**Background**

Our research group runs outdoor experiments on grass, gravel and mud. Instruments, batteries and sample crates are carried by hand to plots that vans can't reach. We need a tracked cargo platform vehicle: a low, railed deck on two driven tracks, which one person steers without a tether while walking near it. We will build it in our own workshop and repair it there.

**Goals**

- Carry 100 kg at walking pace, 2.5 to 4 km/h.
- Take a still load of 1,500 N on the deck.
- Run for 0.6 h on level ground with full load, drawing 450 W on average from 24 V, the voltage of our chargers.
- Turn on the spot, climb short 10° ramps and cross 50 mm thresholds.
- Hold crates up to 1,200 x 550 mm inside a rail at least 250 mm above the deck.
- Stay level with 100 kg centred on either half of the deck. We would like this for a load anywhere on it.

**Constraints**

- One vehicle a year.
- At most 1,600 mm long, 1,050 mm wide and 900 mm high, to pass our gate and fit our van.
- Deck no higher than 550 mm, for loading by hand.
- At least 100 mm of ground clearance between the tracks.
- Mean ground pressure below 25 kPa with full load.
- At most 200 kg empty, for the workshop hoist.
- Bumps to 2 g; rain, mud and wet grass.
- It must hold on a 10° ramp without power, stop when its control signal is lost, have a stop button within reach of a person standing beside it, and be movable by hand with flat batteries.

**Design reasoning**

**1. What the ground asks of each track**

I estimate the empty carrier at 147 kg. Tube, hinges and wheels could bring it to 168 kg, so I size the load path for 268 kg laden.

- Ramp: 268 x 9.81 x sin 10° / 2 = 228 N a track. Rolling adds about 130 N, an estimate.
- The track's pitch radius is 146 mm, so the ramp asks 358 N x 0.146 m = 52 N m.
- Turning on the spot asks an estimated 51 N m at a floor friction of 0.45 and 68 at 0.6.
- A 2 g bump with everything on one axle gives 268 x 9.81 x 2 / 2 = 2,630 N a wheel.

**2. Two low road axles between raised ends**

A track lying flat from end to end would press least on the ground, but would scrub hard in a turn and meet thresholds head-on. I put two road axles 432 mm apart and raise the end wheels. The track's front then hangs about 90 mm above the floor. At least six slats a side stay down: 268 x 9.81 / (12 x 50.8 x 190 mm²) = 22.7 kPa.

The price is a short base. A load on the end planks can rock the carrier onto its end wheels.

Pneumatic hand-truck wheels, 252 x 82 mm, are the springs, so the axles need no suspension. There are twins at each end and single road wheels, twelve in all. The front road wheels run 402 mm from the centreline, the rear ones 346.

**3. A track made from tube and hinges**

A moulded rubber track would tie the layout to a stock length and its own sprocket. For one vehicle I weld 46 slats a track, of 50.8 x 25.4 x 1.6 mm steel tube, 190 mm long, to bought barrel hinges at 70 mm pitch. Two hinges a joint leave a 10 mm window in the middle. One joint has shoulder screws for pins, so the track opens.

**4. Teeth pull, tyres carry**

The tyres could drive by friction alone. With the top run sagging 25 mm, a track of 77 N/m has 77 x 1.122² / (8 x 0.025) = 485 N in it. At a muddy friction of 0.2, half a turn of wrap passes only 0.87 x 485 = 422 N. The peak pull is 86 / 0.1463 = 588 N, so friction loses.

A 13-tooth sprocket of 6.35 mm wear plate therefore sits in the 10 mm gap between each pair of twin tyres. Its teeth stand in the windows with 1.8 mm of play to each side. The rear one drives, the front one runs free, and both keep the track in its lane.

**5. A gearmotor and a chain for each side**

One motor with a differential can't turn the tracks against each other, so each side has its own 24 V, 350 W gearmotor.

- The gearbox gives 18 N m at 150 rpm, too little for direct drive. A number 35 chain from 12 to 32 teeth gives about 46 N m rated, 86 at peak, at 56 rpm.
- 13 x 70 mm x 56 rpm = 3.1 km/h.
- The ramp's 52 N m is above the rating, so ramps must be short.
- Spring-applied brakes hold the carrier without power. Latching handles release them, so it can be rolled on the level. Latched off on a ramp, it could run away: 228 N a track pulls against about 130 N of rolling. The handles must let the brakes close when let go, and be within reach while pushing, which costs a longer linkage.

The half-shaft is 25.35 mm C45 in two pillow blocks. The track loads it with 588 + 2 x 485 = 1,560 N, 117 mm outside the outer block: 182 N m / 1,599 mm³ = 114 MPa.

**6. Axles sized by their overhang**

- **Front road axle:** the wheels stand 159 mm outside the blocks. Plain 5/8 inch bar would see 2,630 x 159 / 389 = 1,075 MPa, past yield. It is 25.35 mm between the wheels, which brings that to 262 MPa, with 331 at the shoulders beside the wheels.
- **Rear road axle:** the overhang is 103 mm, and 5/8 inch bar serves throughout. With the full load in the rear bay it bears about 290 MPa. With the whole carrier on it at 2 g it bears 696, about four fifths of yield.
- **Idler axle:** a welded beam of 31.75 x 3 mm tube with turned stubs. It slides 75 mm by two screws to tension both tracks. About 20 mm takes up the slack, and the rest is for wear.

**7. A tube frame, heavy only where the tracks bend it**

The frame is 25.4 mm square S235 tube. The tracks pull 218 mm below the stringers: 2 x 485 N x 0.218 m = 211 N m standing. A 1.5 mm wall would bear 242 MPa at a plank-screw hole, over the 235 yield; a 3 mm wall bears 152. Peak pull, with the drive's 86 N m on the same hangers, brings this to 152 x (1,560 x 0.218 + 86) / 211 = 307 MPa, also over yield, and the stringers then rely on the end rails and railing to share it. They and the divider need a taller tube, to be sized for peak pull forward and in reverse; it adds some weight.

Posts, end rails and hanger bars have 2.3 mm walls; side rails, legs and ties have 1.5. Sleeves keep the pillow-block bolts from crushing the bars.

The deck is eight pine planks, 162 x 19 mm. With 1,500 N in the middle of one: 1,500 x 486 / 4 / 9,747 = 19 MPa.

**8. Power at the front, control at the rear**

- Two 12 V 20 Ah batteries hang under the front bay and balance the drives. They hold 480 Wh; the run takes 450 x 0.6 = 270 Wh.
- 6 mm² leads run from a 50 A fuse along the right stringers, clear of the tracks, to a sealed IP66 box.
- The box holds the isolator, contactor, two-channel driver (limited to 35 A a motor), receiver and control board.
- The stop button drops contactor, brakes and controller. A diode across the contactor returns what the motors feed back.
- Motor, battery and stop leads plug into the box, so it draws out backward on its tray once its screws are out and the aerial's lead is untaped.

**Making one vehicle**

No piece needs its own mould or die.

- Frame tubes, slats and planks: sawn, then drilled or slotted where they need holes; the frame is MIG welded, then painted.
- Motor plates, lugs, bracket and track sprockets: cut from plate by laser. Tapped holes are drilled afterwards.
- Trays and chain guards: aluminium sheet, laser cut and folded, so bends need room beside each other.
- Road axles, half-shafts, idler stubs, the hubs of drive wheels and track sprockets, caps and spacers: turned. Shafts are 0.05 mm under the bearing bores, which leaves room for zinc.
- Bought: wheels, hinges, pillow blocks, gearmotors, chains, batteries, and all electrics but the control board, which is made to our own layout.

**Order of assembly**

1. Weld and paint the frame; screw the planks down from below.
2. Weld the idler axle on a jig and bolt it under its bars.
3. Slide the pillow blocks onto the road axles and half-shafts, and bolt them up.
4. Fit out and try the control box on the bench, then slide it in.
5. Fit gearmotors, chains, guards, battery tray, batteries and leads.
6. Fit the road wheels and inner end wheels.
7. Weld each track flat on a pitch jig, close it round its two sprockets, and slide all three on from the side.
8. Fit the outer wheels and caps, set the end play, lock the set screws, and tension the tracks.

For service, the batteries lift over low stops at the tray's ends. The open hinges need regular grease.

**Check against the brief**

| Target | Verdict |
|---|---|
| 100 kg payload | not met yet: the stringers alone pass yield at peak pull; the rear axle at 2 g has little margin and is to be tested |
| 1,500 N still load | to be tested: a plank bears 19 MPa, which asks for pine without large knots, and the frame needs a proof load |
| 2.5 to 4 km/h | met, 3.1 |
| 0.6 h, 450 W, 24 V | to be tested; uses 56% of the batteries' rated energy |
| Turn on the spot | to be tested; 68 N m asked, 86 available. With the road axles moved apart, it asks at least 68 x (432 + 33 + 13) / 432 = 75. At peak both motors draw 70 A for seconds through a 50 A fuse |
| Short 10° ramps | torque met, 13% over the continuous rating; grip to be tested, and the load must lie between the road axles |
| 50 mm thresholds | to be tested |
| Crate 1,200 x 550 mm | met, 1,349 x 649 inside the rails |
| Rail 250 mm above deck | met, 293 |
| 100 kg centred on either half | met; at the rear the centre of gravity stays 67 to 77 mm inside the axle |
| 100 kg anywhere | missed: the last plank takes 147 x 195 / 369 = 78 kg, or 88 if the carrier weighs 168 kg; the first takes 91 to 104. The rear road axle must move back by more than (100 x 369 - 147 x 195) / 247 = 33 mm, and the front one forward by more than 13; turns then scrub harder |
| 1,600 x 1,050 x 900 mm | met, 1,528 x 925 x 782 with the idler axle fully forward |
| Deck 550 mm | met, 489 |
| Clearance 100 mm | met, 114 under the front pillow blocks |
| 25 kPa | met, 22.7 |
| 200 kg empty | estimated 147 to 168; to be weighed |
| 2 g bumps | front road axle met; rear axle, wheels and frame to be tested |
| Rain, mud and wet grass | to be tested; the box is sealed, the hinges are not |
| Holds on the ramp | to be tested; 33 N m a side is needed |
| Stops on lost signal | to be tested |
| Stop button in reach | met, 760 mm high, from behind and from the rear half of the right side; missed from the front and from the left, where it lies about 850 mm in. The other three corner posts each need a button too, in series with this one |
| Moved by hand | to be tested; both brakes are held off by hand, but the push must also turn the gearboxes |

The rear axle also lets its wheels lean about 3° with a full rear bay, an estimate. I accept that for a plain bar.

The model that follows doesn't have the four changes to brake handles, stringers, road axles and stop buttons yet. All four hold up its release: the stringers could bend, and each of the others could hurt someone.

design.py (build123d, millimetres) builds the pieces and their assembly, and ends with product, the parts list, where each made piece names the folder of its shop programs. Its other words: bodies: what moves as one, the first standing still; joins: how the copies of a body hold; joints: a tree, each at 0 in the pose drawn; stops: copies that meet at the end of a range; loops: pins that close a linkage; couples: gears, screws, belts and cables; rolls: how it runs on the floor; cables: drawn only; order: each copy with the way it comes from, and how far; show: about six seconds of the product at work; along: threaded on before the wire is fixed; carries: the load of its use; yearly: how many are made in a year; spec: the ratings, loads, sizes and flows of such a product; drives: what moves each axis; tools: tool points with their payload. Part 1 of 3:

FILE: design.py
"""Tracked cargo carrier: a railed plank deck on a welded tube frame, with two hinged steel tracks over pneumatic wheels and thin sprockets.
X runs from the idlers (front) to the drive wheels (rear); the left side is -Y."""
from cmath import phase, rect
from collections import defaultdict, namedtuple
from functools import cache
from math import asin, copysign, cos, degrees, pi, radians, sin, sqrt, tau

from build123d import *


# Frame
LENGTH, WIDTH, SIDES = 1400, 700, {"left": -1, "right": 1}
DECK_Z, RAIL_Z = 470, 782                          # tops of the deck tubes and of the rail
TUBE, WALL, CORNER = 25.4, 1.5, 2.5                # 1 inch square tube
BAR_WALL, BAR_CORNER = 2.3, 3                      # heavier wall for posts, end rails and hanger bars
SPINE_WALL, SPINE_CORNER = 3, 4                    # heaviest for the stringers and the divider between them, which the tracks' pull bends
HANGER_Y, HANGER_L = 243, 210
INNER_BAR_Y, INNER_BAR_FRONT = 70, -71             # inner bearings of the half-shafts
VENT_D, DRAIN_H = 4, 10                            # lets the air out of a tube as it is welded shut, and water later
SLEEVE_D, SLEEVE_WALL, SLEEVE_HOLE = 15.875, 2.5, 16                      # keeps a bolt from crushing its hanger bar
UNDER_DECK = DECK_Z - TUBE
BAY = (LENGTH - 3 * TUBE) / 2
BAY_X = (BAY + TUBE) / 2
POST_L = RAIL_Z - TUBE - DECK_Z
LEG_X = (HANGER_L - TUBE) / 2
TIE_L, FRONT_TIE_L = 2 * HANGER_Y - TUBE, 2 * HANGER_Y + TUBE

# Deck
PLANK_W, PLANK_T, PLANK_EDGE, PLANK_PITCH, BAY_PLANKS = 162, 19, 1.5, 165, 4
PLANK_XS = [(k - (BAY_PLANKS - 1) / 2) * PLANK_PITCH for k in range(BAY_PLANKS)]
PLANK_PILOT, PLANK_PILOT_DEPTH, PLANK_SCREW_HOLE = 2.8, 15, 4.5           # screwed from below

# Wheels: the 10 inch hand-truck wheel that measures 252 x 82; z = 0 is the middle of the tyre and the hub's long end points to +z
TYRE_R, TYRE_W, TYRE_SQUEEZE, TREAD_GROOVES = 126, 82, 2, (6, 17)
BEAD_R, RIM_T, RIM_PCD, RIM_HOLE = 51, 1.5, 70, 8.5
HUB_D, BEARING_D, PRESS_FIT, FLANGE_D, FLANGE_T = 40, 34.925, 0.025, 86, 4
HUB_SHORT, HUB_LONG = 9, 49                        # to the outer faces of the two bearings
RING_D, IDLER_RING_D, RING_L, RING_PROUD, BEARING_LIP = 23, 26, 13.5, 1, 1.5
CAP_D, CAP_T = 42, 7

# Track
SLATS, SLAT_W, SLAT_H, SLAT_L, SLAT_WALL, SLAT_CORNER = 46, 50.8, 25.4, 190, 1.6, 2.4
PITCH, TRACK_Y, PIN_OUT = 70, 360, 4               # the hinge pins lie so far outside the middle of the slats
BARREL_D, BARREL_L, BARREL_GAP = 16, 60, 0.4
WINDOW, WINDOW_LEAD = 10, 3                        # between the two hinges of each joint, for the sprockets' teeth
WELD_R, WELD_Z, WELD_INSET = 3.4, 4.6, 3           # the beads along each barrel
BARREL_PIN, BARREL_BORE, BARREL_PIN_L = 10, 10.1, 24
MASTER_HINGE, MASTER_THREAD, MASTER_THREAD_L, MASTER_HEAD = 14, 8, 13, (16, 7)            # its pins are ISO 7379 shoulder screws, to open the track
TRACK_RUN = 48                                     # either way, in degrees of the drive wheels, a slat stays on each sprocket
HINGE_SWING = 60                                   # either way from straight, until the slats meet
SAG_R, FRONT_HANG_R = 1335, 740                    # radii of the slack top run and of the run up to the idlers
TAUT_SAG_R, TAUT_BEND_X = 6400, 245                # with the slack taken up: the top run, and where the track leaves the floor
SHAFT_TURN = 56                                    # the half-shafts' keys, and the tooth ahead of the first slat, stand so far back from straight up
PIN_Z, HINGE_X = SLAT_H / 2 - PIN_OUT, (WINDOW + BARREL_L) / 2

# Track sprockets, one between each pair of twin tyres. Six teeth of each stand in the track's windows, 12 past the edge of the barrels, with
# 1.8 of play to each side. The rear one drives the track, whatever the tyres' grip; both hold it in its lane, inward and outward. The hinges make the
# track stiff sideways, so it bows under 3 between them. A skid turn's 400 N sideways on one tooth is 110 MPa, and the peak pull of 600 N is 25
TRACK_TEETH, TRACK_TOOTH_T, TOOTH_ROOT, TOOTH_TIP, TOOTH_OVER, TOOTH_FILLET = 13, 6.35, 10.6, 5, 4.5, 1.5
SPOKES, SPOKE_W, SPOKE_RS, SPOKE_FILLET = 4, 28, (48, 108), 8
WRAP_R = PITCH / 2 / sin(pi / TRACK_TEETH)
SLAT_SEAT = WRAP_R * cos(pi / TRACK_TEETH) - SLAT_H / 2 - PIN_OUT         # the slats' inner faces on a sprocket, where they squeeze the tyres 0.7

# Stations and lanes
END_X, ROAD_X, ROAD_SHIFT, IDLER_Z, LANE = 561, 216, 6, 244, 46           # the road axles lie behind the middle of their hangers
ROAD_Z = SLAT_H + TYRE_R - TYRE_SQUEEZE
INNER_LANE, OUTER_LANE = TRACK_Y - LANE, TRACK_Y + LANE
FRONT_ROAD_X, REAR_ROAD_X, FRONT_LANE, REAR_LANE = ROAD_SHIFT - ROAD_X, ROAD_SHIFT + ROAD_X, 402, 346
MIDDLE_HUB = LANE - HUB_SHORT                      # half the length of a sprocket's hub

# Axles
AXLE_BORE, STUB_BORE, SHAFT_BORE, SLIDE_FIT = 15.875, 19.05, 25.4, 0.05   # the bearings' bores, 5/8, 3/4 and 1 inch; the fit leaves room for zinc
AXLE_D, STUB_D, SHAFT_D = (bore - SLIDE_FIT for bore in (AXLE_BORE, STUB_BORE, SHAFT_BORE))
WHEEL_CLIP, CLIP_GROOVE_W, SHIM_T, END_PLAY = (12, 23, 1.3), 1.35, 1, 0.4  # DIN 6799 size 12 and its groove; a shim is picked for each wheel
AXLE_END = OUTER_LANE + HUB_LONG + END_PLAY        # the caps seat on the half-shafts' ends; the play is set before the pillow blocks are locked
CAP_THREAD, CAP_THREAD_DEPTH, CAP_DRILL_DEPTH = 8, 16, 22
CHAMFER = 0.8
# Between the wheels, the idler axle and the front road axle are heavier than 5/8 inch bar, which would bow and steer the tracks off
BEAM_D, BEAM_WALL, BEAM_END = 31.75, 3, 252
STUB_SHANK_D, STUB_IN, CLAMP_GAP = 25.4, 12, 1.5   # a stub ends short of its wheels, so the cap clamps them against the shoulder
STUB_SHOULDER, STUB_END = INNER_LANE - HUB_LONG - HANGER_Y, OUTER_LANE + HUB_LONG - CLAMP_GAP - HANGER_Y
SEAT_FRONT, SEAT_REAR, SEAT_W, SEAT_T = -65, 95, 31.75, 15.875            # the idler axle's seats under the idler bars

# Pillow blocks UCP202-10 (rear road axle) and UCP205-16 (front road axle, half-shafts); the slots of both take bolts 100 apart
Block = namedtuple("Block", "housing insert height length foot slots radius bore ring short long screw_z nipple")
LIGHT = Block("Pillow block", "Block insert", 30.2, 127, 14, 95, 30, AXLE_BORE, 29, 12.7, 18.3, 14.4, 90)
HEAVY = Block("Heavy pillow block", "Heavy block insert", 36.5, 140, 15, 105, 35, SHAFT_BORE, 34, 14.3, 19.8, 15.3, 135)
BLOCK_W, BLOCK_BOLTS, BOLT_HOLE, BLOCK_SLOT, NIPPLE_BOSS = 38, 100, 11, (19, 13), 3
END_BAR_Z, FRONT_BAR_Z, REAR_BAR_Z = IDLER_Z + BEAM_D / 2 + SEAT_T, ROAD_Z + HEAVY.height, ROAD_Z + LIGHT.height       # undersides of the hanger bars
DRIVE_Z = END_BAR_Z - HEAVY.height
SHORT_LEG_L, MIDDLE_LEG_L, LONG_LEG_L = (UNDER_DECK - z - TUBE for z in (END_BAR_Z, FRONT_BAR_Z, REAR_BAR_Z))
TIE_Z = END_BAR_Z + TUBE

# Spacer tubes: outside diameter, length
SPACER_WALL = 3.04
INNER_SPACER = (22.225, REAR_LANE - HUB_LONG - HANGER_Y - LIGHT.short)
BEARING_SPACER = (22.225, HUB_SHORT + HUB_LONG - 2 * RING_L)
IDLER_BEARING_SPACER, GUIDE_BEARING_SPACER = (25.4, BEARING_SPACER[1]), (25.4, 2 * (MIDDLE_HUB - RING_L))
SHAFT_SPACER = (31.75, INNER_LANE - HUB_LONG - HANGER_Y - HEAVY.short)
CRUSH_SLEEVE = (SLEEVE_D, TUBE - BAR_WALL, SLEEVE_WALL)

# Tensioner. The idler is drawn fully back, with the tracks slack, as they are fitted. For work both screws go equally far, until the top runs
# sag 25: that takes about 20 of travel, and leaves 55 for wear
TENSION_TRAVEL, TENSION_SCREW_L, TENSION_SCREW_DROP, TENSION_THREAD, TENSION_PITCH = 75, 110, 7.5, 10, 1.5
LUG_T, LUG_DROP, NUT_BAR_L, NUT_BAR_W, IDLER_BAR_NOSE = 12.7, 22, 120, 19, 40
IDLER_SLOT_XS = [(s * BLOCK_BOLTS - TENSION_TRAVEL) / 2 for s in (-1, 1)]

# Drive: ANSI 35 chain of 50 links from 12 to 32 teeth
CHAIN_PITCH, ROLLER_D, TOOTH_W, CHAIN_Y = 9.525, 5.08, 4.2, 208
PINION_TEETH, SPROCKET_TEETH, CHAIN_CENTRES, CHAIN_LINKS = 12, 32, 129.8, (9, 13, 3)                    # half the chain: on the sprocket, free, on the pinion
PINION_HUB, SPROCKET_HUB, HUB_NECK, SPROCKET_SCREW_Z = (31, 19.05), (57, 22.2), (26, 6.4), -11.5        # 35B12, 35B32: diameter, length of the bore
MOTOR_X, MOTOR_FACE_Y, MOTOR_SHAFT_D, MOTOR_BOLTS, MOTOR_BOSS_D = END_X - CHAIN_CENTRES, 182, 14, 56, 30
GEARBOX_D, GEARBOX_L, MOTOR_D, MOTOR_L, BRAKE_D, BRAKE_L = 96, 52, 90, 88, 80, 36
MOTOR_OFFSET, GEARBOX_CORNER = 48, 20              # motor and brake lie so far above the gearbox's output
MOTOR_LEAD_Y, MOTOR_LEAD_W, MOTOR_LEAD_H, BRAKE_LEAD_Y, BRAKE_LEAD_H = 60, 24, 22, 24, 6
BRAKE_END_Y = MOTOR_FACE_Y - GEARBOX_L - MOTOR_L - BRAKE_L
PLATE_T, MOTOR_SLIDE, MOTOR_SLOT = 6.35, 8, 6.6
PLATE_FRONT, PLATE_REAR, PLATE_HALF, PLATE_ARM, PLATE_CORNER, NOTCH_PLAY = -58, 48, 82, 36, 6, 0.2
HEAD_FRONT, HEAD_REAR, HEAD_TOP = -13, 40, 98      # the motor plate's head, under its stay
STAY_W, STAY_H, STAY_L = 15.875, 31.75, 116        # flat bar from the hanger's leg over the gearbox
SHAFT_START = INNER_BAR_Y - HEAVY.long - 4
SHAFT_L = AXLE_END - SHAFT_START
KEY, KEY_DEPTH, KEYWAY_TOP, HUB_KEY_L, SPROCKET_KEY_L = 6.35, 3.55, 15.6, 40, 22        # ANSI B17.1, 1/4 inch
MOTOR_KEY, MOTOR_KEY_DEPTH, MOTOR_KEY_L = 5, 3, 18                                      # DIN 6885 A
MOTOR_KEY_Y, SPROCKET_KEY_Y = (CHAIN_Y + (TOOTH_W - length) / 2 for _, length in (PINION_HUB, SPROCKET_HUB))
HUB_KEY_YS = (INNER_LANE - (HUB_LONG - HUB_SHORT) / 2, TRACK_Y, OUTER_LANE + (HUB_LONG - HUB_SHORT) / 2)
GUARD_T, GUARD_BEND, GUARD_DEPTH, GUARD_HALF, GUARD_FOOT = 1.9, 2, 30, 59, 79
GUARD_FRONT, GUARD_FOOT_START, GUARD_FOOT_END, GUARD_REAR, GUARD_SLOT = -54, -11, 26, CHAIN_CENTRES + 58, 30
GUARD_SCREWS, GUARD_THREAD, GUARD_HOLE = [(x, y) for x in (-3, 18) for y in (-70, 70)], 5, 5.5
SHEET_RELIEF, EDGE_BREAK = 0.8, 0.3                # how far a flange stops short of the next one's bend; the brushed edges of the trays

# Hand release of the brakes. Pushed down from behind, the handles latch and let the carrier be rolled on the level without power
LEVER_L, LEVER_W, LEVER_T, LEVER_SWING, LEVER_SPINDLE, LEVER_PEG_R, LEVER_PEG_D = 78, 16, 4, 20, (10, 12), 28, 6
HANDLE_START, HANDLE_END, HANDLE_W, HANDLE_T, HANDLE_BEND, HANDLE_GRIP = 46, 262, 20, 3.04, 3.2, 36
HANDLE_SCREWS = [(54, 0), (70, 0)]

# Battery tray. It hangs in the front bay, where it balances the drives, and the batteries come out of its ends over low stops
BATTERY_X, BATTERY_Y, BATTERY_L, BATTERY_W, BATTERY_H, BATTERY_PLAY = -480, 50, 167, 181, 77, 2
HAT_L, HAT_HALF, HAT_FLANGE, HAT_H, HAT_T, HAT_BEND = 316, 106, 130, 94, 2.28, 2.4
HAT_Z = UNDER_DECK - HAT_H
STOP_TAB_W, STOP_TAB_H, STOP_TAB_X = 160, 12, BATTERY_L + BATTERY_PLAY + HAT_BEND
BEARER_X, BEARER_W, BEARER_SCREW_Y, BEARER_THREAD, BEARER_HOLE = 140, 25.4, 119, 6, 6.6
HAT_SCREWS = [(a * BEARER_X, b * BEARER_SCREW_Y) for a in (-1, 1) for b in (-1, 1)]
TERMINAL_Y, TERMINAL_Z, TERMINAL_H = 75, 62, 2
STRAP_W, STRAP_T, STRAP_SLOT = 25, 1.2, (28, 5)
STRAP_SLOTS = [(a * BATTERY_L / 2, b * (BATTERY_W + STRAP_SLOT[1]) / 2) for a in (-1, 1) for b in (-1, 1)]
FUSE_X, FUSE_Z, FUSE_SCREWS, FUSE_L, FUSE_W, FUSE_H, FOOT_T, UNIT_HOLE = 75, 50, 44, 70, 26, 24, 4, 4.5   # on the right wall, by the plus terminal

# Control tray, on the ties, with the box in it. With the plugs off and four screws out, both are drawn backward
TRAY_FRONT, TRAY_REAR, TRAY_W, TRAY_T, TRAY_BEND, TRAY_RIM = -97, 85, 452, 3.04, 3.2, 40
TRAY_Z = TIE_Z + TUBE
TRAY_SCREW_HOLE, TRAY_HEAD_HOLE = 6.6, 12

# Control box: a stock die-cast enclosure 360 x 160 x 90. Places are from the middle of its underside
BOX_L, BOX_W, BOX_H, LID_H, BOX_WALL, BOX_CORNER = 160, 360, 70, 20, 3, 8
BOX_POST, BOX_THREAD, BOX_THREAD_DEPTH, LID_SEAT = (35, 20), 6, 16, 13
GASKET_W, GASKET_T, GASKET_GAP, SEAL_W, SEAL_T, SEAL_GAP = 2, 2.5, 1.8, 2, 1.5, 1.2          # the lid's foam and the panel units' flat seals: wide, free and squeezed
BOX_FEET, LID_SCREWS, BOX_BOSSES = ([(a * x, b * y) for a in (-1, 1) for b in (-1, 1)] for x, y in ((55, 170), (70, 170), (62, 148)))
BOX_X, BOX_Z = END_X + LEG_X - BOX_FEET[-1][0], TRAY_Z + TRAY_T
TIE_XS = [BOX_X + x for x, _ in BOX_FEET[::2]]
BOSS_D, BOSS_TOP, BOSS_THREAD, BOSS_DEPTH, BOSS_HOLE = 12, 13, 5, 10, 5.5
MOUNT_L, MOUNT_W, MOUNT_T, MOUNT_CORNER = 142, 314, 3.04, 5
MOUNT_TOP = BOSS_TOP + MOUNT_T
# The driver's heat, 12 W at rated current and 22 in a loaded turn, goes into the mounting plate and the box, at about 1.5 K a watt
DRIVER, DRIVER_SIZE, DRIVER_BODY, DRIVER_SCREWS = (5, -50), (70, 90, 25), (48, 62), (60, 40)
POWER_BLOCK, SIGNAL_BLOCK, POWER_PITCH = (60, 14, 20), (36, 10, 14), 10
DRIVER_FEET = [(DRIVER[0] + a * DRIVER_SCREWS[0] / 2, DRIVER[1] + b * DRIVER_SCREWS[1] / 2) for a in (-1, 1) for b in (-1, 1)]
BOARD_L, BOARD_W, BOARD_T, BOARD_CORNER, BOARD_Y, BOARD_HOLE = 100, 60, 1.6, 3, -127, 3.2
BOARD_HOLES, STANDOFF_D, STANDOFF_L = [(a * 45, b * 25) for a in (-1, 1) for b in (-1, 1)], 4.2, 10
SOCKETS = {"supply": (-33, 23), "stop": (-21, 23), "left brake": (-5, 23), "right brake": (11, 23), "driver": (28, 23), "radio": (43, 6)}
CONTACTOR, CONTACTOR_SCREWS = (5, 70), 54
CONTACTOR_FEET = [(CONTACTOR[0] + s * CONTACTOR_SCREWS / 2, CONTACTOR[1]) for s in (-1, 1)]
DIODE, DIODE_SIZE, DIODE_SCREWS, DIODE_FOOT, DIODE_RECESS = (-15, 108), (38, 25, 9), 30.1, 2, 8          # SOT-227
DIODE_TERMINALS, DIODE_TERMINAL_W, DIODE_H = (15, 12.7), 7, 12
DIODE_FEET = [(DIODE[0] + s * DIODE_SCREWS / 2, DIODE[1]) for s in (-1, 1)]
RECEIVER, RECEIVER_SIZE, AERIAL, AERIAL_D, GLAND_D = (57, -62), (24, 44, 14), (6, 21), 4, 12
UNIT_Z, ISOLATOR_Y, ISOLATOR_D, ISOLATOR_SCREWS, STOP_FUSE_Y, CHARGE_FUSE_Y, CHARGE_Y = 47, 122, 36, 56, 60, 20, -20
REAR_UNITS = [("Panel fuse", STOP_FUSE_Y, 12), ("Panel fuse", CHARGE_FUSE_Y, 12), ("Charging socket", CHARGE_Y, 16)]
REAR_HOLES = [(ISOLATOR_Y, ISOLATOR_D + 1), *[(ISOLATOR_Y + s * ISOLATOR_SCREWS / 2, UNIT_HOLE) for s in (-1, 1)], *[(y, d + 0.5) for _, y, d in REAR_UNITS]]
BULKHEADS = {"left": ("Motor", 22, 22), "right": ("Motor", 62, 22), "battery": ("Battery", 106, 28), "stop": ("Stop", 144, 12)}      # in the front wall: y, thread

# Stop button, facing up on a bracket outside the right rear post. The bracket stands out past its head, and takes the knocks
STOP_Z, STOP_REACH, STOP_ANGLE, STOP_THREAD, BRACKET_T, BRACKET_R = 730, 60, 65, 22, 4.76, 25
STOP_POST, STOP_AT = complex(LENGTH - TUBE, WIDTH - TUBE) / 2, rect(STOP_REACH, radians(STOP_ANGLE))

ON_FLOOR = (Align.CENTER, Align.CENTER, Align.MIN)
HANGING = (Align.CENTER, Align.CENTER, Align.MAX)


# ---------------------------------------------------------------- frame

def box_tube(length, w=TUBE, h=TUBE, wall=WALL, corner=CORNER):
    """A length of hollow section, centred, along X."""
    with BuildPart() as tube:
        with BuildSketch(Plane.YZ):
            RectangleRounded(w, h, corner)
            RectangleRounded(w - 2 * wall, h - 2 * wall, corner - wall, mode=Mode.SUBTRACT)
        extrude(amount=length / 2, both=True)
    return tube.part


def drilled_tube(length, holes=(), wall=WALL, corner=CORNER):
    """Square tube with upright holes: x, diameter in the top wall, diameter in the bottom wall (0 for none)."""
    with BuildPart() as tube:
        add(box_tube(length, wall=wall, corner=corner))
        for x, top, bottom in holes:
            for d, align in ((top, ON_FLOOR), (bottom, HANGING)):
                if d:
                    with Locations((x, 0, 0)):
                        Cylinder(d / 2, TUBE, align=align, mode=Mode.SUBTRACT)
    return tube.part


VENT = [(0, 0, VENT_D)]
RAIL_VENT = [(3 * TUBE, 0, VENT_D)]
STRINGER_HOLES = [(x, PLANK_SCREW_HOLE, PLANK_SCREW_HOLE) for x in PLANK_XS]
BAR_HOLES = [(s * BLOCK_BOLTS / 2, SLEEVE_HOLE, BOLT_HOLE) for s in (-1, 1)]
ROAD_BAR_HOLES = [(x + ROAD_SHIFT, top, bottom) for x, top, bottom in BAR_HOLES]
TIE_HOLES = [(y, TRAY_SCREW_HOLE, TRAY_HEAD_HOLE) for _, y in BOX_FEET[:2]]


def drain(length):
    """The vent of an upright, at its lower end."""
    return [(DRAIN_H - length / 2, 0, VENT_D)]


def mitred_rail(length, wall=WALL, corner=CORNER):
    """The long side of the mitres faces -Y."""
    with BuildPart() as rail:
        add(drilled_tube(length, RAIL_VENT, wall, corner))
        for s in (-1, 1):
            split(bisect_by=Plane((s * (length - TUBE) / 2, 0, 0), z_dir=(s, 1, 0)), keep=Keep.BOTTOM)
    return rail.part


def make_side_rail():
    return mitred_rail(LENGTH)


def make_end_rail():
    return mitred_rail(WIDTH, BAR_WALL, BAR_CORNER)


def make_post():
    return drilled_tube(POST_L, drain(POST_L), BAR_WALL, BAR_CORNER)


def make_divider():
    return drilled_tube(WIDTH - 2 * TUBE, VENT, SPINE_WALL, SPINE_CORNER)


def make_stringer():
    """Carries the hangers and the planks; the plank screws go up through both walls"""
    return drilled_tube(BAY, STRINGER_HOLES, SPINE_WALL, SPINE_CORNER)


def make_long_leg():
    return drilled_tube(LONG_LEG_L, drain(LONG_LEG_L))


def make_middle_leg():
    return drilled_tube(MIDDLE_LEG_L, drain(MIDDLE_LEG_L))


def make_short_leg():
    return drilled_tube(SHORT_LEG_L, drain(SHORT_LEG_L))


def make_hanger_bar():
    return drilled_tube(HANGER_L, BAR_HOLES, BAR_WALL, BAR_CORNER)


def make_road_bar():
    return drilled_tube(HANGER_L, ROAD_BAR_HOLES, BAR_WALL, BAR_CORNER)


def make_idler_bar():
    """x = 0 is the middle of its hanger."""
    with BuildPart() as bar:
        with Locations((-IDLER_BAR_NOSE / 2, 0, 0)):
            add(box_tube(HANGER_L + IDLER_BAR_NOSE, wall=BAR_WALL, corner=BAR_CORNER))
        with BuildSketch():                        # the idler axle's bolts slide along these
            with Locations(*[(x, 0) for x in IDLER_SLOT_XS]):
                SlotCenterToCenter(TENSION_TRAVEL, BOLT_HOLE)
        extrude(amount=-TUBE, mode=Mode.SUBTRACT)
    return bar.part


def make_inner_bar():
    """x = 0 is over the half-shaft; it ends short of the motor"""
    with BuildPart() as bar:
        add(drilled_tube(HANGER_L, BAR_HOLES, BAR_WALL, BAR_CORNER))
        split(bisect_by=Plane.YZ.offset(INNER_BAR_FRONT), keep=Keep.TOP)
    return bar.part


def make_front_tie():
    return drilled_tube(FRONT_TIE_L, TIE_HOLES)


def make_rear_tie():
    return drilled_tube(TIE_L, TIE_HOLES)


def make_motor_stay():
    """Carries the front of a motor plate, and with it the gearmotor's weight."""
    with BuildPart() as stay:
        Box(STAY_L, STAY_W, STAY_H)
    return stay.part


def motor_plate_outline():
    """A fork about the gearbox's boss, with an arm over the sprocket's hub. Both ties lie in its notches and share the chain's pull."""
    end, knee, slope = CHAIN_CENTRES + HANGER_L / 2, CHAIN_CENTRES - LEG_X + 2 * TUBE, HEAD_TOP - PLATE_HALF
    with BuildSketch() as plate:
        Polygon((PLATE_FRONT, -GUARD_HALF), (HEAD_FRONT, -GUARD_HALF), (HEAD_FRONT, -GUARD_FOOT), (GUARD_FOOT_END + PLATE_CORNER, -GUARD_FOOT),
                (PLATE_REAR, -MOTOR_BOLTS * 0.7), (knee, PLATE_ARM), (end, PLATE_ARM), (end, PLATE_HALF),
                (HEAD_REAR + slope, PLATE_HALF), (HEAD_REAR, HEAD_TOP), (HEAD_FRONT, HEAD_TOP), (HEAD_FRONT, GUARD_HALF), (PLATE_FRONT, GUARD_HALF), align=None)
        fillet(plate.vertices(), PLATE_CORNER)
        with Locations(*[(x - MOTOR_X, TIE_Z - DRIVE_Z) for x in TIE_XS]):
            Rectangle(TUBE + 2 * NOTCH_PLAY, TUBE, align=(Align.CENTER, Align.MIN), mode=Mode.SUBTRACT)
        with Locations((PLATE_FRONT + MOTOR_SLIDE / 2, 0)):
            SlotCenterToCenter(-2 * PLATE_FRONT, MOTOR_BOSS_D + 1, mode=Mode.SUBTRACT)
        with GridLocations(MOTOR_BOLTS, MOTOR_BOLTS, 2, 2):
            SlotCenterToCenter(MOTOR_SLIDE, MOTOR_SLOT, mode=Mode.SUBTRACT)
    return plate.sketch


def tapped_plate(outline, thickness, holes, thread):
    with BuildPart() as plate:
        extrude(outline, thickness, dir=(0, 0, 1))
        with Locations(*holes):
            Hole(thread / 2)
    return plate.part


def make_motor_plate():
    return tapped_plate(motor_plate_outline(), PLATE_T, GUARD_SCREWS, GUARD_THREAD)


def tension_lug_outline():
    """y = 0 is the underside of the idler bar, whose end the lug closes."""
    with BuildSketch() as lug:
        with Locations((0, -LUG_DROP)):
            Rectangle(TUBE, TUBE + LUG_DROP, align=(Align.CENTER, Align.MIN))
        fillet(lug.vertices(), BAR_CORNER)
    return lug.sketch


LUG_HOLE = [(0, -TENSION_SCREW_DROP)]
NUT_BAR_HOLES = [(s * BLOCK_BOLTS / 2, 0) for s in (-1, 1)]
BEARER_HOLES = [(BATTERY_Y + s * BEARER_SCREW_Y, 0) for s in (-1, 1)]


def make_tension_lug():
    return tapped_plate(tension_lug_outline(), LUG_T, LUG_HOLE, TENSION_THREAD)


def nut_bar_outline():
    with BuildSketch() as bar:
        RectangleRounded(NUT_BAR_L, NUT_BAR_W, BAR_CORNER)
    return bar.sketch


def make_nut_bar():
    """Slides inside the idler bar and takes the idler axle's bolts"""
    return tapped_plate(nut_bar_outline(), LUG_T, NUT_BAR_HOLES, TENSION_THREAD)


def make_tray_bearer():
    with BuildPart() as bearer:
        Box(TIE_L, BEARER_W, PLATE_T, align=ON_FLOOR)
        with Locations(*BEARER_HOLES):
            Hole(BEARER_THREAD / 2)
    return bearer.part


def stop_bracket_outline():
    """About the middle of the post, whose corner it takes in its notch."""
    face, edge = TUBE / 2, STOP_AT / STOP_REACH * 1j * BRACKET_R
    with BuildSketch() as bracket:
        Polygon((BAR_CORNER - face, face), (face, face), (face, 0), (face + BRACKET_T, 0), *[(p.real, p.imag) for p in (STOP_AT - edge, STOP_AT + edge)], align=None)
        with Locations((STOP_AT.real, STOP_AT.imag)):
            Circle(BRACKET_R)
            Circle(STOP_THREAD / 2 + 0.2, mode=Mode.SUBTRACT)
    return bracket.sketch


def make_stop_bracket():
    with BuildPart() as bracket:
        extrude(stop_bracket_outline(), BRACKET_T, dir=(0, 0, 1))
    return bracket.part


def make_plank():
    with BuildPart() as plank:
        with BuildSketch(Plane.YZ):
            RectangleRounded(PLANK_W, PLANK_T, PLANK_EDGE)
        extrude(amount=WIDTH / 2, both=True)
        with Locations(*[(s * HANGER_Y, 0, -PLANK_T / 2) for s in (-1, 1)]):
            Cylinder(PLANK_PILOT / 2, PLANK_PILOT_DEPTH, align=ON_FLOOR, mode=Mode.SUBTRACT)
    return plank.part


# ---------------------------------------------------------------- track

def make_slat():
    return box_tube(SLAT_L, SLAT_W, SLAT_H, SLAT_WALL, SLAT_CORNER)


def barrel(side, lead_in):
    """Half of a weld-on barrel hinge along X, toward -1 or 1, with its land and its two weld beads toward its own slat."""
    land = (PITCH - SLAT_W) / 2
    with BuildPart() as half:
        with BuildSketch(Plane.YZ.offset(side * BARREL_GAP / 2)):
            Circle(BARREL_D / 2)
        extrude(amount=side * (BARREL_L - BARREL_GAP) / 2)
        chamfer(half.edges().sort_by(Axis.X)[-(side > 0)], lead_in)
        with BuildSketch(Plane.YZ.offset(side * WELD_INSET)):
            with Locations(*[(side * (land - 1), s * WELD_Z) for s in (-1, 1)]):
                Circle(WELD_R)
            with Locations((side * land, 0)):
                Rectangle(2 * WELD_R, 2 * WELD_Z)
            Rectangle(2 * land, SLAT_H, mode=Mode.INTERSECT)
        extrude(amount=side * (BARREL_L / 2 - 2 * WELD_INSET))
    return half.part


def bored(half, *bores):
    """bores: a diameter, and how far it goes along X from the middle of the hinge."""
    with BuildPart() as part:
        add(half)
        for d, depth in bores:
            with BuildSketch(Plane.YZ):
                Circle(d / 2)
            extrude(amount=depth, mode=Mode.SUBTRACT)
    return part.part


def make_hinge_pin_half():
    """Its chamfered end is a side of the window. The two pins of a joint point away from each other, so their sockets hold them captive; greased"""
    with BuildPart() as half:
        add(barrel(-1, WINDOW_LEAD))
        with BuildSketch(Plane.YZ.offset(-BARREL_GAP)):
            Circle(BARREL_PIN / 2)
        extrude(amount=BARREL_PIN_L + BARREL_GAP)
    return half.part


def make_hinge_socket_half():
    return bored(barrel(1, CHAMFER), (BARREL_BORE, BARREL_PIN_L + 1))


def make_master_barrel():
    return bored(barrel(1, CHAMFER), (BARREL_BORE, BARREL_L))


def make_master_nut():
    return bored(barrel(-1, WINDOW_LEAD), (MASTER_THREAD, -MASTER_THREAD_L - 4))


MASTER_SHOULDER = (BARREL_L + BARREL_GAP) / 2


def make_master_pin():
    """z = 0 is the underside of its head."""
    (head_d, head), r, core, end = MASTER_HEAD, BARREL_PIN / 2, MASTER_THREAD / 2, -MASTER_SHOULDER - MASTER_THREAD_L
    return socket_screw(turned((0, head), (head_d / 2 - CHAMFER, head), (head_d / 2, head - CHAMFER), (head_d / 2, 0), (r, 0), (r, -MASTER_SHOULDER), (core, -MASTER_SHOULDER),
                               (core, end + CHAMFER), (core - CHAMFER, end), (0, end)), head, 5, 4)


def track_sprocket_outline():
    """A tooth points along X. The slats lie on the flats, and the flanks, 7 degrees off the radius, push on their corners without lifting them."""
    step, tip = tau / TRACK_TEETH, WRAP_R + TOOTH_OVER
    root = (SLAT_SEAT - TOOTH_ROOT / 2 * sin(step / 2)) / cos(step / 2)
    corners = [complex(r, w / 2) * rect(1, k * step) for k in range(TRACK_TEETH) for r, w in ((root, -TOOTH_ROOT), (tip, -TOOTH_TIP), (tip, TOOTH_TIP), (root, TOOTH_ROOT))]
    with BuildSketch() as openings:
        Circle(SPOKE_RS[1])
        Circle(SPOKE_RS[0], mode=Mode.SUBTRACT)
        with PolarLocations(0, SPOKES):
            Rectangle(tip, SPOKE_W, align=(Align.MIN, Align.CENTER), mode=Mode.SUBTRACT)
        fillet(openings.vertices(), SPOKE_FILLET)
    with BuildSketch() as plate:
        Polygon(*[(p.real, p.imag) for p in corners], align=None)
        fillet(plate.vertices(), TOOTH_FILLET)
        add(openings.sketch, mode=Mode.SUBTRACT)
        Circle(HUB_D / 2 + 0.15, mode=Mode.SUBTRACT)
        with PolarLocations(RIM_PCD / 2, 4):
            Circle(RIM_HOLE / 2, mode=Mode.SUBTRACT)
    return plate.sketch


def make_track_sprocket():
    with BuildPart() as wheel:
        extrude(track_sprocket_outline(), TRACK_TOOTH_T / 2, both=True)
    return wheel.part


def track_line(lower_bends, sag_r, take_up=0):
    """The line of the hinge pins, as x + iz: round the drive wheels, down to the floor, forward, up round the idlers and back in the sag.
    A bend is a centre and a radius. Gives the point at a distance along the line, its length, and the angle at which it meets the drive wheels."""
    idler, drive = complex(-END_X - take_up, IDLER_Z), complex(END_X, DRIVE_Z)
    half = (drive - idler) / 2
    sag = idler + half + rect(sqrt((sag_r + WRAP_R) ** 2 - abs(half) ** 2), phase(half) + pi / 2)
    bends = [(drive, WRAP_R), *lower_bends, (idler, WRAP_R), (sag, -sag_r)]

    def tangent(a, ra, b, rb):
        straight = sqrt(max(0, abs(b - a) ** 2 - (ra - rb) ** 2))
        return straight, (b - a) / complex(straight, ra - rb)

    tangents = [tangent(*a, *b) for a, b in zip(bends, bends[1:] + bends[:1])]
    runs = [(centre, r, arriving, abs(r) * (copysign(1, r) * phase(arriving / leaving) % tau), straight)
            for (centre, r), (_, arriving), (straight, leaving) in zip(bends, tangents[-1:] + tangents, tangents)]
    length = sum(arc + straight for *_, arc, straight in runs)

    def point(s):
        s %= length
        for centre, r, arriving, arc, straight in runs:
            if s <= arc + straight:
                return centre + arriving * rect(1, -min(s, arc) / r) * complex(max(0, s - arc), r)
            s -= arc + straight

    return point, length, phase(sag - drive)


def slack_line(rear_hang_r):
    """The lower runs hang from the end wheels to the floor."""
    def hang(x, z, r):
        return complex(x - copysign(sqrt((r - WRAP_R) ** 2 - (r + PIN_Z - z) ** 2), x), r + PIN_Z), r

    return track_line([hang(END_X, DRIVE_Z, rear_hang_r), hang(-END_X, IDLER_Z, FRONT_HANG_R)], SAG_R)


def taut_line(take_up):
    """The lower runs go straight from the road wheels to the end wheels."""
    return track_line([(complex(s * TAUT_BEND_X, ROAD_Z), ROAD_Z - PIN_Z) for s in (1, -1)], TAUT_SAG_R, take_up)


def closed_track(line, too_long, too_short, turn=0):
    """Finds the size, between the two given, at which the slats just close round line(size). Gives the hinge pins, first to last and the first again, and that size."""
    while abs(too_long - too_short) > 0.001:
        point, length, top = line(size := (too_long + too_short) / 2)
        s = start = (top - pi / 2 + radians(turn) + radians(SHAFT_TURN)) * WRAP_R
        pins = [point(s)]
        for _ in range(SLATS):
            for _ in range(5):
                s += PITCH - abs(point(s) - pins[-1])
            pins.append(point(s))
        too_long, too_short = (size, too_short) if s - start < length else (too_long, size)
    return pins, size


@cache
def track_pins(turn=0):
    """With the drive wheels turned on by so many degrees. The slack hangs under the drive wheels."""
    return closed_track(slack_line, 2 * WRAP_R, 6 * WRAP_R, turn)[0]


TAUT_PINS, TAKE_UP = closed_track(taut_line, TENSION_TRAVEL, 0)


def slat_angles(pins):
    return [degrees(phase(b - a)) for a, b in zip(pins, pins[1:])]


def tooth_turn(pin, x, z):
    """How far from straight up, about +Y, stands the tooth that is in this pin's window."""
    return 90 - degrees(phase(pin - complex(x, z)))


IDLER_PIN, CLOSING_PINS = 25, (16, 36)             # the joints that lie ahead of the idlers, under the front road wheels and in the middle of the top run
FOLLOWING_PINS = (*CLOSING_PINS, 21, 33, 39)       # these hinges follow from the closed loop


def short_way(angle):
    return round((angle + 180) % 360 - 180, 4)


def track_hinges(pins):
    """The hinges' angles that lay both tracks on these pins."""
    swing = [drawn - now for drawn, now in zip(slat_angles(track_pins()), slat_angles(pins))]
    hinges = {f"hinge {k}": short_way(swing[k] - swing[k - 1]) for k in range(SLATS) if k not in FOLLOWING_PINS}
    return {f"{side} track {name}": angle for side in SIDES for name, angle in {"front": 0, **hinges}.items()}


# ---------------------------------------------------------------- axles and wheels

def turned(*outline):
    """A solid of revolution about Z from its (radius, z) outline."""
    with BuildPart() as part:
        with BuildSketch(Plane.XZ):
            with BuildLine():
                Polyline(*outline, close=True)
            make_face()
        revolve(axis=Axis.Z)
    return part.part


def bright_bar(d, start, end, tapped_ends=()):
    """Bar along Z with chamfered ends; the cap's thread is in the ends named (-1, 1)."""
    with BuildPart() as bar:
        with Locations((0, 0, start)):
            Cylinder(d / 2, end - start, align=ON_FLOOR)
        chamfer(bar.edges().filter_by(GeomType.CIRCLE), CHAMFER)
        for s in tapped_ends:
            with Locations(Plane((0, 0, end if s > 0 else start), z_dir=(0, 0, s))):
                Cylinder(CAP_THREAD / 2, CAP_THREAD_DEPTH, align=HANGING, mode=Mode.SUBTRACT)
                Cylinder(6.8 / 2, CAP_DRILL_DEPTH, align=HANGING, mode=Mode.SUBTRACT)
    return bar.part


def shouldered(bar, d, start, end):
    """The bar with a thicker length on it, and a radius at the root of each shoulder."""
    with BuildPart() as stepped:
        add(bar)
        with Locations((0, 0, start)):
            Cylinder(d / 2, end - start, align=ON_FLOOR)
        fillet(stepped.edges().filter_by(GeomType.CIRCLE).filter_by(lambda e: e.radius < d / 2 - 2 * CHAMFER and min(abs(e.center().Z - z) for z in (start, end)) < 0.01), CHAMFER)
    return stepped.part


def make_idler_axle():
    """A beam along X, like a trailer's: the stubs are welded into its ends on a jig."""
    with BuildPart() as beam:
        with BuildSketch(Plane.YZ):
            Circle(BEAM_D / 2)
            Circle(BEAM_D / 2 - BEAM_WALL, mode=Mode.SUBTRACT)
        extrude(amount=BEAM_END, both=True)
        Cylinder(VENT_D / 2, BEAM_D, align=HANGING, mode=Mode.SUBTRACT)
    return beam.part


def make_idler_stub():
    """z = 0 is under the middle of the idler bar."""
    return shouldered(bright_bar(STUB_D, 0, STUB_END, (1,)), STUB_SHANK_D, -STUB_IN, STUB_SHOULDER)


def make_axle_seat():
    """Lies on the idler axle and is bolted under an idler bar; the tension screw pushes on its rear end."""
    with BuildPart() as seat:
        with Locations((SEAT_FRONT, 0, 0)):
            Box(SEAT_REAR - SEAT_FRONT, SEAT_W, SEAT_T, align=(Align.MIN, Align.CENTER, Align.CENTER))
        with Locations(*NUT_BAR_HOLES):
            Hole(BOLT_HOLE / 2)
    return seat.part


def clip_groove(lane):
    """Where the groove outside a road wheel starts."""
    return lane + HUB_SHORT + SHIM_T + END_PLAY


def road_axle(lane):
    with BuildPart() as axle:
        add(bright_bar(AXLE_D, -AXLE_END, AXLE_END))
        with Locations(*[(0, 0, s * (clip_groove(lane) + CLIP_GROOVE_W / 2)) for s in (-1, 1)]):
            Cylinder(AXLE_D, CLIP_GROOVE_W, mode=Mode.SUBTRACT)
            Cylinder(WHEEL_CLIP[0] / 2, CLIP_GROOVE_W)
    return axle.part


FRONT_SHOULDER = FRONT_LANE - HUB_LONG


def make_front_road_axle():
    """With the whole loaded carrier on it at 2 g it bears 265 MPa in the pillow blocks and 330 at the shoulders."""
    return shouldered(road_axle(FRONT_LANE), SHAFT_D, -FRONT_SHOULDER, FRONT_SHOULDER)


def make_rear_road_axle():
    """With the full load in the rear bay it bears 290 MPa, a third of what it yields at."""
    return road_axle(REAR_LANE)


KEYSEATS = [(y - SHAFT_START, length) for y, length in ((SPROCKET_KEY_Y, SPROCKET_KEY_L), *((y, HUB_KEY_L) for y in HUB_KEY_YS))]


def make_half_shaft():
    """It turns under the track's pull: 75 MPa at the inner hub's keyseat at rated torque, 160 with the notch."""
    with BuildPart() as shaft:
        add(bright_bar(SHAFT_D, 0, SHAFT_L, (1,)))
        with BuildSketch(Plane.YZ.offset(SHAFT_D / 2 - KEY_DEPTH)):
            for z, length in KEYSEATS:
                with Locations((0, z)):
                    SlotOverall(length, KEY, rotation=90)
        extrude(amount=KEY, mode=Mode.SUBTRACT)
    return shaft.part


def spacer(d, length, wall=SPACER_WALL):
    with BuildPart() as tube:
        Cylinder(d / 2, length, align=ON_FLOOR)
        Hole(d / 2 - wall)
    return tube.part


def make_inner_spacer():
    return spacer(*INNER_SPACER)


def make_guide_bearing_spacer():
    return spacer(*GUIDE_BEARING_SPACER)


def make_bearing_spacer():
    return spacer(*BEARING_SPACER)


def make_idler_bearing_spacer():
    return spacer(*IDLER_BEARING_SPACER)


def make_shaft_spacer():
    return spacer(*SHAFT_SPACER)


def make_crush_sleeve():
    return spacer(*CRUSH_SLEEVE)


CAP_HOLE, CAP_SINK = 9, 18


def make_hub_cap():
    with BuildPart() as cap:
        Cylinder(CAP_D / 2, CAP_T, align=ON_FLOOR)
        chamfer(cap.edges().sort_by(Axis.Z)[-1], CHAMFER)
        with Locations((0, 0, CAP_T)):
            CounterSinkHole(CAP_HOLE / 2, CAP_SINK / 2, counter_sink_angle=90)       # ISO 10642 M8
    return cap.part


def flanged_hub(bore, short, long, face=RIM_T):
    """Its nose centres a rim or a sprocket, which is bolted against the flange's face."""
    with BuildPart() as hub:
        with Locations((0, 0, -short)):
            Cylinder(HUB_D / 2, short + long, align=ON_FLOOR)
        Hole(bore / 2)
        chamfer(hub.edges().filter_by(GeomType.CIRCLE), CHAMFER)
        with BuildSketch(Plane.XY.offset(face)):
            Circle(FLANGE_D / 2)
            Circle(HUB_D / 2, mode=Mode.SUBTRACT)
            with PolarLocations(RIM_PCD / 2, 4):
                Circle(RIM_HOLE / 2, mode=Mode.SUBTRACT)
        extrude(amount=FLANGE_T)
    return hub.part


BEARING_SEAT, BEARING_OUT = BEARING_D - PRESS_FIT, RING_PROUD + BEARING_LIP
SPROCKET_FACE, GUIDE_HUB = TRACK_TOOTH_T / 2, MIDDLE_HUB - BEARING_OUT


def make_wheel_hub():
    return flanged_hub(BEARING_SEAT, HUB_SHORT - BEARING_OUT, HUB_LONG - BEARING_OUT)


def make_guide_hub():
    """Carries the front sprocket, on two bearings like the idlers'"""
    return flanged_hub(BEARING_SEAT, GUIDE_HUB, GUIDE_HUB, SPROCKET_FACE)


def keyed_hub(short, long, face):
    with BuildPart() as hub:
        add(flanged_hub(SHAFT_BORE, short, long, face))
        Box(KEYWAY_TOP, KEY, 4 * long, align=(Align.MIN, Align.CENTER, Align.CENTER), mode=Mode.SUBTRACT)
    return hub.part


def make_drive_hub():
    return keyed_hub(HUB_SHORT, HUB_LONG, RIM_T)


def make_sprocket_hub():
    return keyed_hub(MIDDLE_HUB, MIDDLE_HUB, SPROCKET_FACE)


def make_tyre():
    """Ribbed all round, with smooth walls."""
    side = TYRE_W / 2
    with BuildPart() as tyre:
        with BuildSketch(Plane.XZ):
            with BuildLine():
                Polyline((BEAD_R + 7, 27), (BEAD_R, 25), (BEAD_R, 31), (BEAD_R + 8, 32.5))
                ThreePointArc((BEAD_R + 8, 32.5), (86, side), (114, 33))
                ThreePointArc((114, 33), (119, 29), (TYRE_R - 3.5, 24))
                RadiusArc((TYRE_R - 3.5, 24), (TYRE_R, 0), 84)
                Line((TYRE_R, 0), (TYRE_R - 7, 0))
                RadiusArc((TYRE_R - 7, 0), (112, 27), -64)
                ThreePointArc((112, 27), (86, side - 4), (BEAD_R + 7, 27))
            make_face()
            with Locations(*[(TYRE_R - z / 10, z) for z in TREAD_GROOVES]):
                Rectangle(6, 2.5, mode=Mode.SUBTRACT)
            mirror(about=Plane.XZ)
        revolve(axis=Axis.Z)
    return tyre.part


def make_rim():
    """The two pressed halves of the split rim are drawn as one, and the inner tube is left out"""
    half = [(HUB_D / 2 + 0.15, RIM_T), (46, RIM_T), (BEAD_R - RIM_T, 7), (BEAD_R - RIM_T, 31), (BEAD_R + 1, 33), (BEAD_R + 6, 34), (BEAD_R + 9, 36),
            (BEAD_R + 10, 35), (BEAD_R + 8, 32.5), (BEAD_R, 31), (BEAD_R, 6.5)]
    with BuildPart() as rim:
        add(turned(*half, (47, 0), *[(r, -z) for r, z in half[::-1]]))
        with PolarLocations(RIM_PCD / 2, 4):
            Hole(RIM_HOLE / 2)
        with Locations(VALVE_SEAT):
            Cylinder(3, 10, mode=Mode.SUBTRACT)
    return rim.part


VALVE_SEAT = Rot(0, 0, 45) * Location((BEAD_R - RIM_T / 2, 0, 21), (0, -90, 0))


def make_valve():
    """The tube's angled valve, with its foot, its collar and its cap."""
    with BuildPart() as valve:
        with BuildLine() as stem:
            FilletPolyline((0, 0, -1), (0, 0, 7), (18, 0, 8), radius=4)
        with BuildSketch(Plane.XY.offset(-1)):
            Circle(3)
        sweep(path=stem.line)
        with Locations((0, 0, -1.5), (0, 0, 1.7)):
            Cylinder(3.9, 1.5)
        with BuildSketch(Plane(stem.line @ 1, z_dir=stem.line % 1)):
            Circle(4)
        extrude(amount=-8)
    return valve.part


def bearing_outer_ring(ring_d):
    """Flanged, sealed wheel bearing, 1 3/8 inch outside; z = 0 is the outer face of its inner ring."""
    bore, lip = ring_d / 2 + 0.05, RING_PROUD + BEARING_LIP
    return turned((bore, 2), (15, 2), (15, RING_PROUD), (19, RING_PROUD), (19, lip), (BEARING_D / 2, lip), (BEARING_D / 2, RING_L), (bore, RING_L))


def bearing_inner_ring(bore, ring_d):
    return turned((bore / 2, CHAMFER), (bore / 2 + CHAMFER, 0), (ring_d / 2, 0), (ring_d / 2, RING_L), (bore / 2, RING_L))


def nipple_seat(block):
    return radial(block.nipple, block.radius + NIPPLE_BOSS, 0)


def pillow_block(block):
    """Housing with the bearing's outer ring; its foot faces +X, and its grease nipple is on the +Y side."""
    with BuildPart() as housing:
        with BuildSketch(Plane.YZ.offset(block.height)):
            RectangleRounded(block.length, BLOCK_W, 12)
            with GridLocations(block.slots, 0, 2, 1):
                SlotOverall(*BLOCK_SLOT, mode=Mode.SUBTRACT)
        extrude(amount=-block.foot)
        with BuildSketch():
            Circle(block.radius)
            Polygon((-5, 1 - block.radius), (block.height - 1, -36), (block.height - 1, 36), (-5, block.radius - 1), align=None)
        extrude(amount=11, both=True)
        with Locations((0, 0, 11), (0, 0, -11)):                  # down to the seals
            Cylinder(block.radius - 9, 6, mode=Mode.SUBTRACT)
        Hole(block.ring / 2 + 0.05)
        with Locations(nipple_seat(block)):
            Cylinder(5, 2 * NIPPLE_BOSS, align=HANGING)
            Cylinder(3, 7, align=HANGING, mode=Mode.SUBTRACT)
    return housing.part

def make_grease_nipple():
    with BuildPart() as nipple:
        add([hexagon(7, 3), shank(6, 5), turned((0, 3), (2.2, 3), (2.2, 5), (3.2, 6.5), (2, 9), (0, 9))])
    return nipple.part


def radial(angle, r, z):
    """On a radius, with Z pointing outward."""
    return Rot(0, 0, angle) * Location((r, 0, z), (0, 90, 0))


INSERT_SCREW_ANGLES = (120, 240)


def block_insert(block):
    with BuildPart() as ring:
        add(turned((block.bore / 2, -block.short), (block.ring / 2, -block.short), (block.ring / 2, block.long), (block.bore / 2, block.long)))
        with Locations(*[radial(a, 0, block.screw_z) for a in INSERT_SCREW_ANGLES]):
            Cylinder(3, block.ring, align=ON_FLOOR, mode=Mode.SUBTRACT)
    return ring.part


# ---------------------------------------------------------------- drive

def pitch_radius(teeth):
    return CHAIN_PITCH / 2 / sin(pi / teeth)


def sprocket(teeth, bore, hub_d, length, key, keyway_top):
    """Type B sprocket for ANSI 35 chain: teeth about z = 0, hub toward -z, a set screw opposite the keyway."""
    r, seat, step = pitch_radius(teeth), ROLLER_D / 2 + 0.02, tau / teeth
    flank = CHAIN_PITCH - seat
    outline = []
    for k in range(teeth):
        a, b = rect(r, k * step), rect(r, (k + 1) * step)
        along = phase(b - a)
        outline.append([(a + rect(seat, along - step + pi), a - rect(seat, k * step), a + rect(seat, along)),
                        [b - rect(flank, along + t) for t in (0, 0.3, 0.6)], [a + rect(flank, along - t) for t in (0.6, 0.3, 0)]])
    with BuildPart() as wheel:
        with BuildSketch():
            with BuildLine():
                for root, rise, fall in outline:
                    for points in (root, rise, fall):
                        ThreePointArc(*[(p.real, p.imag) for p in points])
                    Line((rise[-1].real, rise[-1].imag), (fall[0].real, fall[0].imag))
            make_face()
        extrude(amount=TOOTH_W / 2, both=True)
        neck_d, neck_l = HUB_NECK if teeth == PINION_TEETH else (hub_d, TOOTH_W)       # the small hub is grooved for the chain's plates
        Cylinder(neck_d / 2, neck_l, align=HANGING)
        with Locations((0, 0, -neck_l)):
            Cylinder(hub_d / 2, length - TOOTH_W / 2 - neck_l, align=HANGING)
        Hole(bore / 2)
        Box(keyway_top, key, 4 * length, align=(Align.MIN, Align.CENTER, Align.CENTER), mode=Mode.SUBTRACT)
        with Locations(radial(180, 0, SPROCKET_SCREW_Z)):
            Cylinder(3, hub_d, align=ON_FLOOR, mode=Mode.SUBTRACT)
    return wheel.part


def make_pinion():
    return sprocket(PINION_TEETH, MOTOR_SHAFT_D + 0.03, *PINION_HUB, MOTOR_KEY, MOTOR_SHAFT_D / 2 + 2.3)


def make_sprocket():
    return sprocket(SPROCKET_TEETH, SHAFT_BORE, *SPROCKET_HUB, KEY, KEYWAY_TOP)


def make_chain():
    """About the gearmotor's shaft, with the sprocket toward +X."""
    on_large, free, on_small = CHAIN_LINKS
    large = [CHAIN_CENTRES + rect(pitch_radius(SPROCKET_TEETH), k * tau / SPROCKET_TEETH) for k in range(on_large + 1)]
    small = [rect(pitch_radius(PINION_TEETH), pi - k * tau / PINION_TEETH) for k in range(on_small, -1, -1)]
    upper = large + [large[-1] + (small[0] - large[-1]) * k / free for k in range(1, free)] + small
    pins = upper + [p.conjugate() for p in upper[-2:0:-1]]
    with BuildPart() as chain:
        with BuildSketch():
            with Locations(*[(p.real, p.imag) for p in pins]):
                Circle(ROLLER_D / 2)
        extrude(amount=5.6, both=True)
        for first, gap in ((0, 2.4), (1, 3.7)):                   # inner and outer plates
            links = list(zip(pins, pins[1:] + pins[:1]))[first::2]
            with BuildSketch(Plane.XY.offset(gap), Plane.XY.offset(-gap - 1.2)):
                with Locations(*[Location(((a + b).real / 2, (a + b).imag / 2), degrees(phase(b - a))) for a, b in links]):
                    SlotCenterToCenter(CHAIN_PITCH, 8.2)
            extrude(amount=1.2)
    return chain.part


MOTOR_SCREW_DEPTH, MOTOR_SHAFT_IN = 14, 30
MOTOR_SHAFT_OUT = CHAIN_Y + 4 - MOTOR_FACE_Y


def make_gearmotor():
    """Its parallel-shaft gearbox. z = 0 is the mounting face, and the motor's axis lies toward +X."""
    with BuildPart() as case:
        with BuildSketch():
            with Locations((MOTOR_OFFSET / 2, 0)):
                RectangleRounded(GEARBOX_D + MOTOR_OFFSET, GEARBOX_D, GEARBOX_CORNER)
        extrude(amount=-GEARBOX_L)
        chamfer(case.edges().filter_by(Plane.XY), 2)
        Cylinder(MOTOR_BOSS_D / 2, 4, align=ON_FLOOR)
        Cylinder(MOTOR_SHAFT_D / 2 + 0.03, 2 * MOTOR_SHAFT_IN + 0.2, mode=Mode.SUBTRACT)
        with GridLocations(MOTOR_BOLTS, MOTOR_BOLTS, 2, 2):
            Hole(3, MOTOR_SCREW_DEPTH)
    return case.part


def make_motor_can():
    """z = 0 is the gearbox's back; the terminal box, where its cable and the brake's lead go in, points toward +X."""
    with BuildPart() as can:
        Cylinder(MOTOR_D / 2, MOTOR_L, align=HANGING)
        with Locations(radial(0, 0, MOTOR_LEAD_Y - MOTOR_FACE_Y + GEARBOX_L)):
            Box(MOTOR_LEAD_W, MOTOR_LEAD_W, MOTOR_D / 2 + MOTOR_LEAD_H, align=ON_FLOOR)
    return can.part


def make_motor_brake():
    """z = 0 is its end face, where the release lever swings between two pegs."""
    peg = rect(LEVER_PEG_R, radians(LEVER_SWING / 2) + asin((LEVER_W + LEVER_PEG_D) / 2 / LEVER_PEG_R))
    with BuildPart() as brake:
        Cylinder(BRAKE_D / 2, BRAKE_L, align=ON_FLOOR)
        fillet(brake.edges().sort_by(Axis.Z)[0], 4)
        with Locations(radial(0, 0, BRAKE_LEAD_Y - BRAKE_END_Y)):
            Cylinder(4.5, BRAKE_D / 2 + BRAKE_LEAD_H, align=ON_FLOOR)
        with Locations((-peg.real, -peg.imag), (-peg.real, peg.imag)):
            Cylinder(LEVER_PEG_D / 2, LEVER_T, align=HANGING)
        Cylinder(LEVER_SPINDLE[0] / 2 + 0.03, LEVER_SPINDLE[1] + 0.1, align=ON_FLOOR, mode=Mode.SUBTRACT)
    return brake.part


def make_brake_lever():
    with BuildPart() as lever:
        with BuildSketch():
            Circle(LEVER_W * 0.75)
            Rectangle(LEVER_L, LEVER_W, align=(Align.MIN, Align.CENTER))
            with Locations(*HANDLE_SCREWS):
                Circle(2, mode=Mode.SUBTRACT)
        extrude(amount=-LEVER_T)
        Cylinder(LEVER_SPINDLE[0] / 2, LEVER_SPINDLE[1], align=ON_FLOOR)
    return lever.part


def make_gearmotor_shaft():
    with BuildPart() as shaft:
        add(bright_bar(MOTOR_SHAFT_D, -MOTOR_SHAFT_IN, MOTOR_SHAFT_OUT))
        with BuildSketch(Plane.YZ.offset(MOTOR_SHAFT_D / 2 - MOTOR_KEY_DEPTH)):
            with Locations((0, MOTOR_KEY_Y - MOTOR_FACE_Y)):
                SlotOverall(MOTOR_KEY_L, MOTOR_KEY, rotation=90)
        extrude(amount=MOTOR_KEY, mode=Mode.SUBTRACT)
    return shaft.part


def key(size, length):
    with BuildPart() as feather:
        with BuildSketch(Plane.YZ):
            SlotOverall(length, size, rotation=90)
        extrude(amount=size)
    return feather.part


# ---------------------------------------------------------------- sheet metal

def folded(plane, points, thickness, radius):
    """The section of a folded sheet, from the corners of its middle line."""
    with BuildSketch(plane) as section:
        with BuildLine():
            FilletPolyline(*points, radius=radius + thickness / 2)
        trace(line_width=thickness)
    return section.sketch


def cut_edges(sheet, thickness):
    """Where a folded sheet's two faces meet its outline: the long edges of the narrow, flat faces."""
    narrow = [face for face in sheet.faces().filter_by(GeomType.PLANE) if 2 * face.area / face.outer_wire().length < thickness]
    edges = [edge for face in narrow for edge in face.edges()]
    return [edge for edge in edges if edges.count(edge) == 1]


GUARD_SETBACK = GUARD_BEND + GUARD_T + SHEET_RELIEF


def make_chain_guard():
    """A hat section about the gearmotor's shaft, standing on the motor plate at z = 0"""
    t, start = GUARD_T, GUARD_FRONT + GUARD_SETBACK
    side, top = GUARD_HALF - t / 2, GUARD_DEPTH - t / 2
    with BuildPart() as guard:
        hat = [(-GUARD_FOOT, t / 2), (-side, t / 2), (-side, top), (side, top), (side, t / 2), (GUARD_FOOT, t / 2)]
        extrude(folded(Plane.YZ.offset(start), hat, t, GUARD_BEND), GUARD_REAR - start, dir=(1, 0, 0))
        with Locations((GUARD_FOOT_START - GUARD_REAR, 0, 0), (GUARD_FOOT_END, 0, 0)):            # the feet end with the motor plate
            Box(GUARD_REAR, 2 * GUARD_FOOT, 2 * GUARD_SETBACK, align=(Align.MIN, Align.CENTER, Align.CENTER), mode=Mode.SUBTRACT)
        nose = [(GUARD_FRONT + t / 2, GUARD_SETBACK), (GUARD_FRONT + t / 2, top), (start + 1, top)]
        extrude(folded(Plane.XZ, nose, t, GUARD_BEND), GUARD_HALF - GUARD_SETBACK, dir=(0, 1, 0), both=True)
        with BuildSketch():
            with Locations((GUARD_REAR, 0)):
                SlotCenterToCenter(2 * (GUARD_REAR - CHAIN_CENTRES), GUARD_SLOT)
            with Locations(*GUARD_SCREWS):
                Circle(GUARD_HOLE / 2)
        extrude(amount=GUARD_DEPTH, mode=Mode.SUBTRACT)
    return guard.part


def make_brake_handle():
    """About the motor's axis; it lies on the brake's lever at z = 0."""
    t = HANDLE_T
    with BuildPart() as handle:
        line = [(HANDLE_START, t / 2), (HANDLE_END - t / 2, t / 2), (HANDLE_END - t / 2, HANDLE_GRIP)]
        extrude(folded(Plane.XZ, line, t, HANDLE_BEND), HANDLE_W / 2, dir=(0, 1, 0), both=True)
        with Locations(*HANDLE_SCREWS):
            Hole(UNIT_HOLE / 2)
    return handle.part
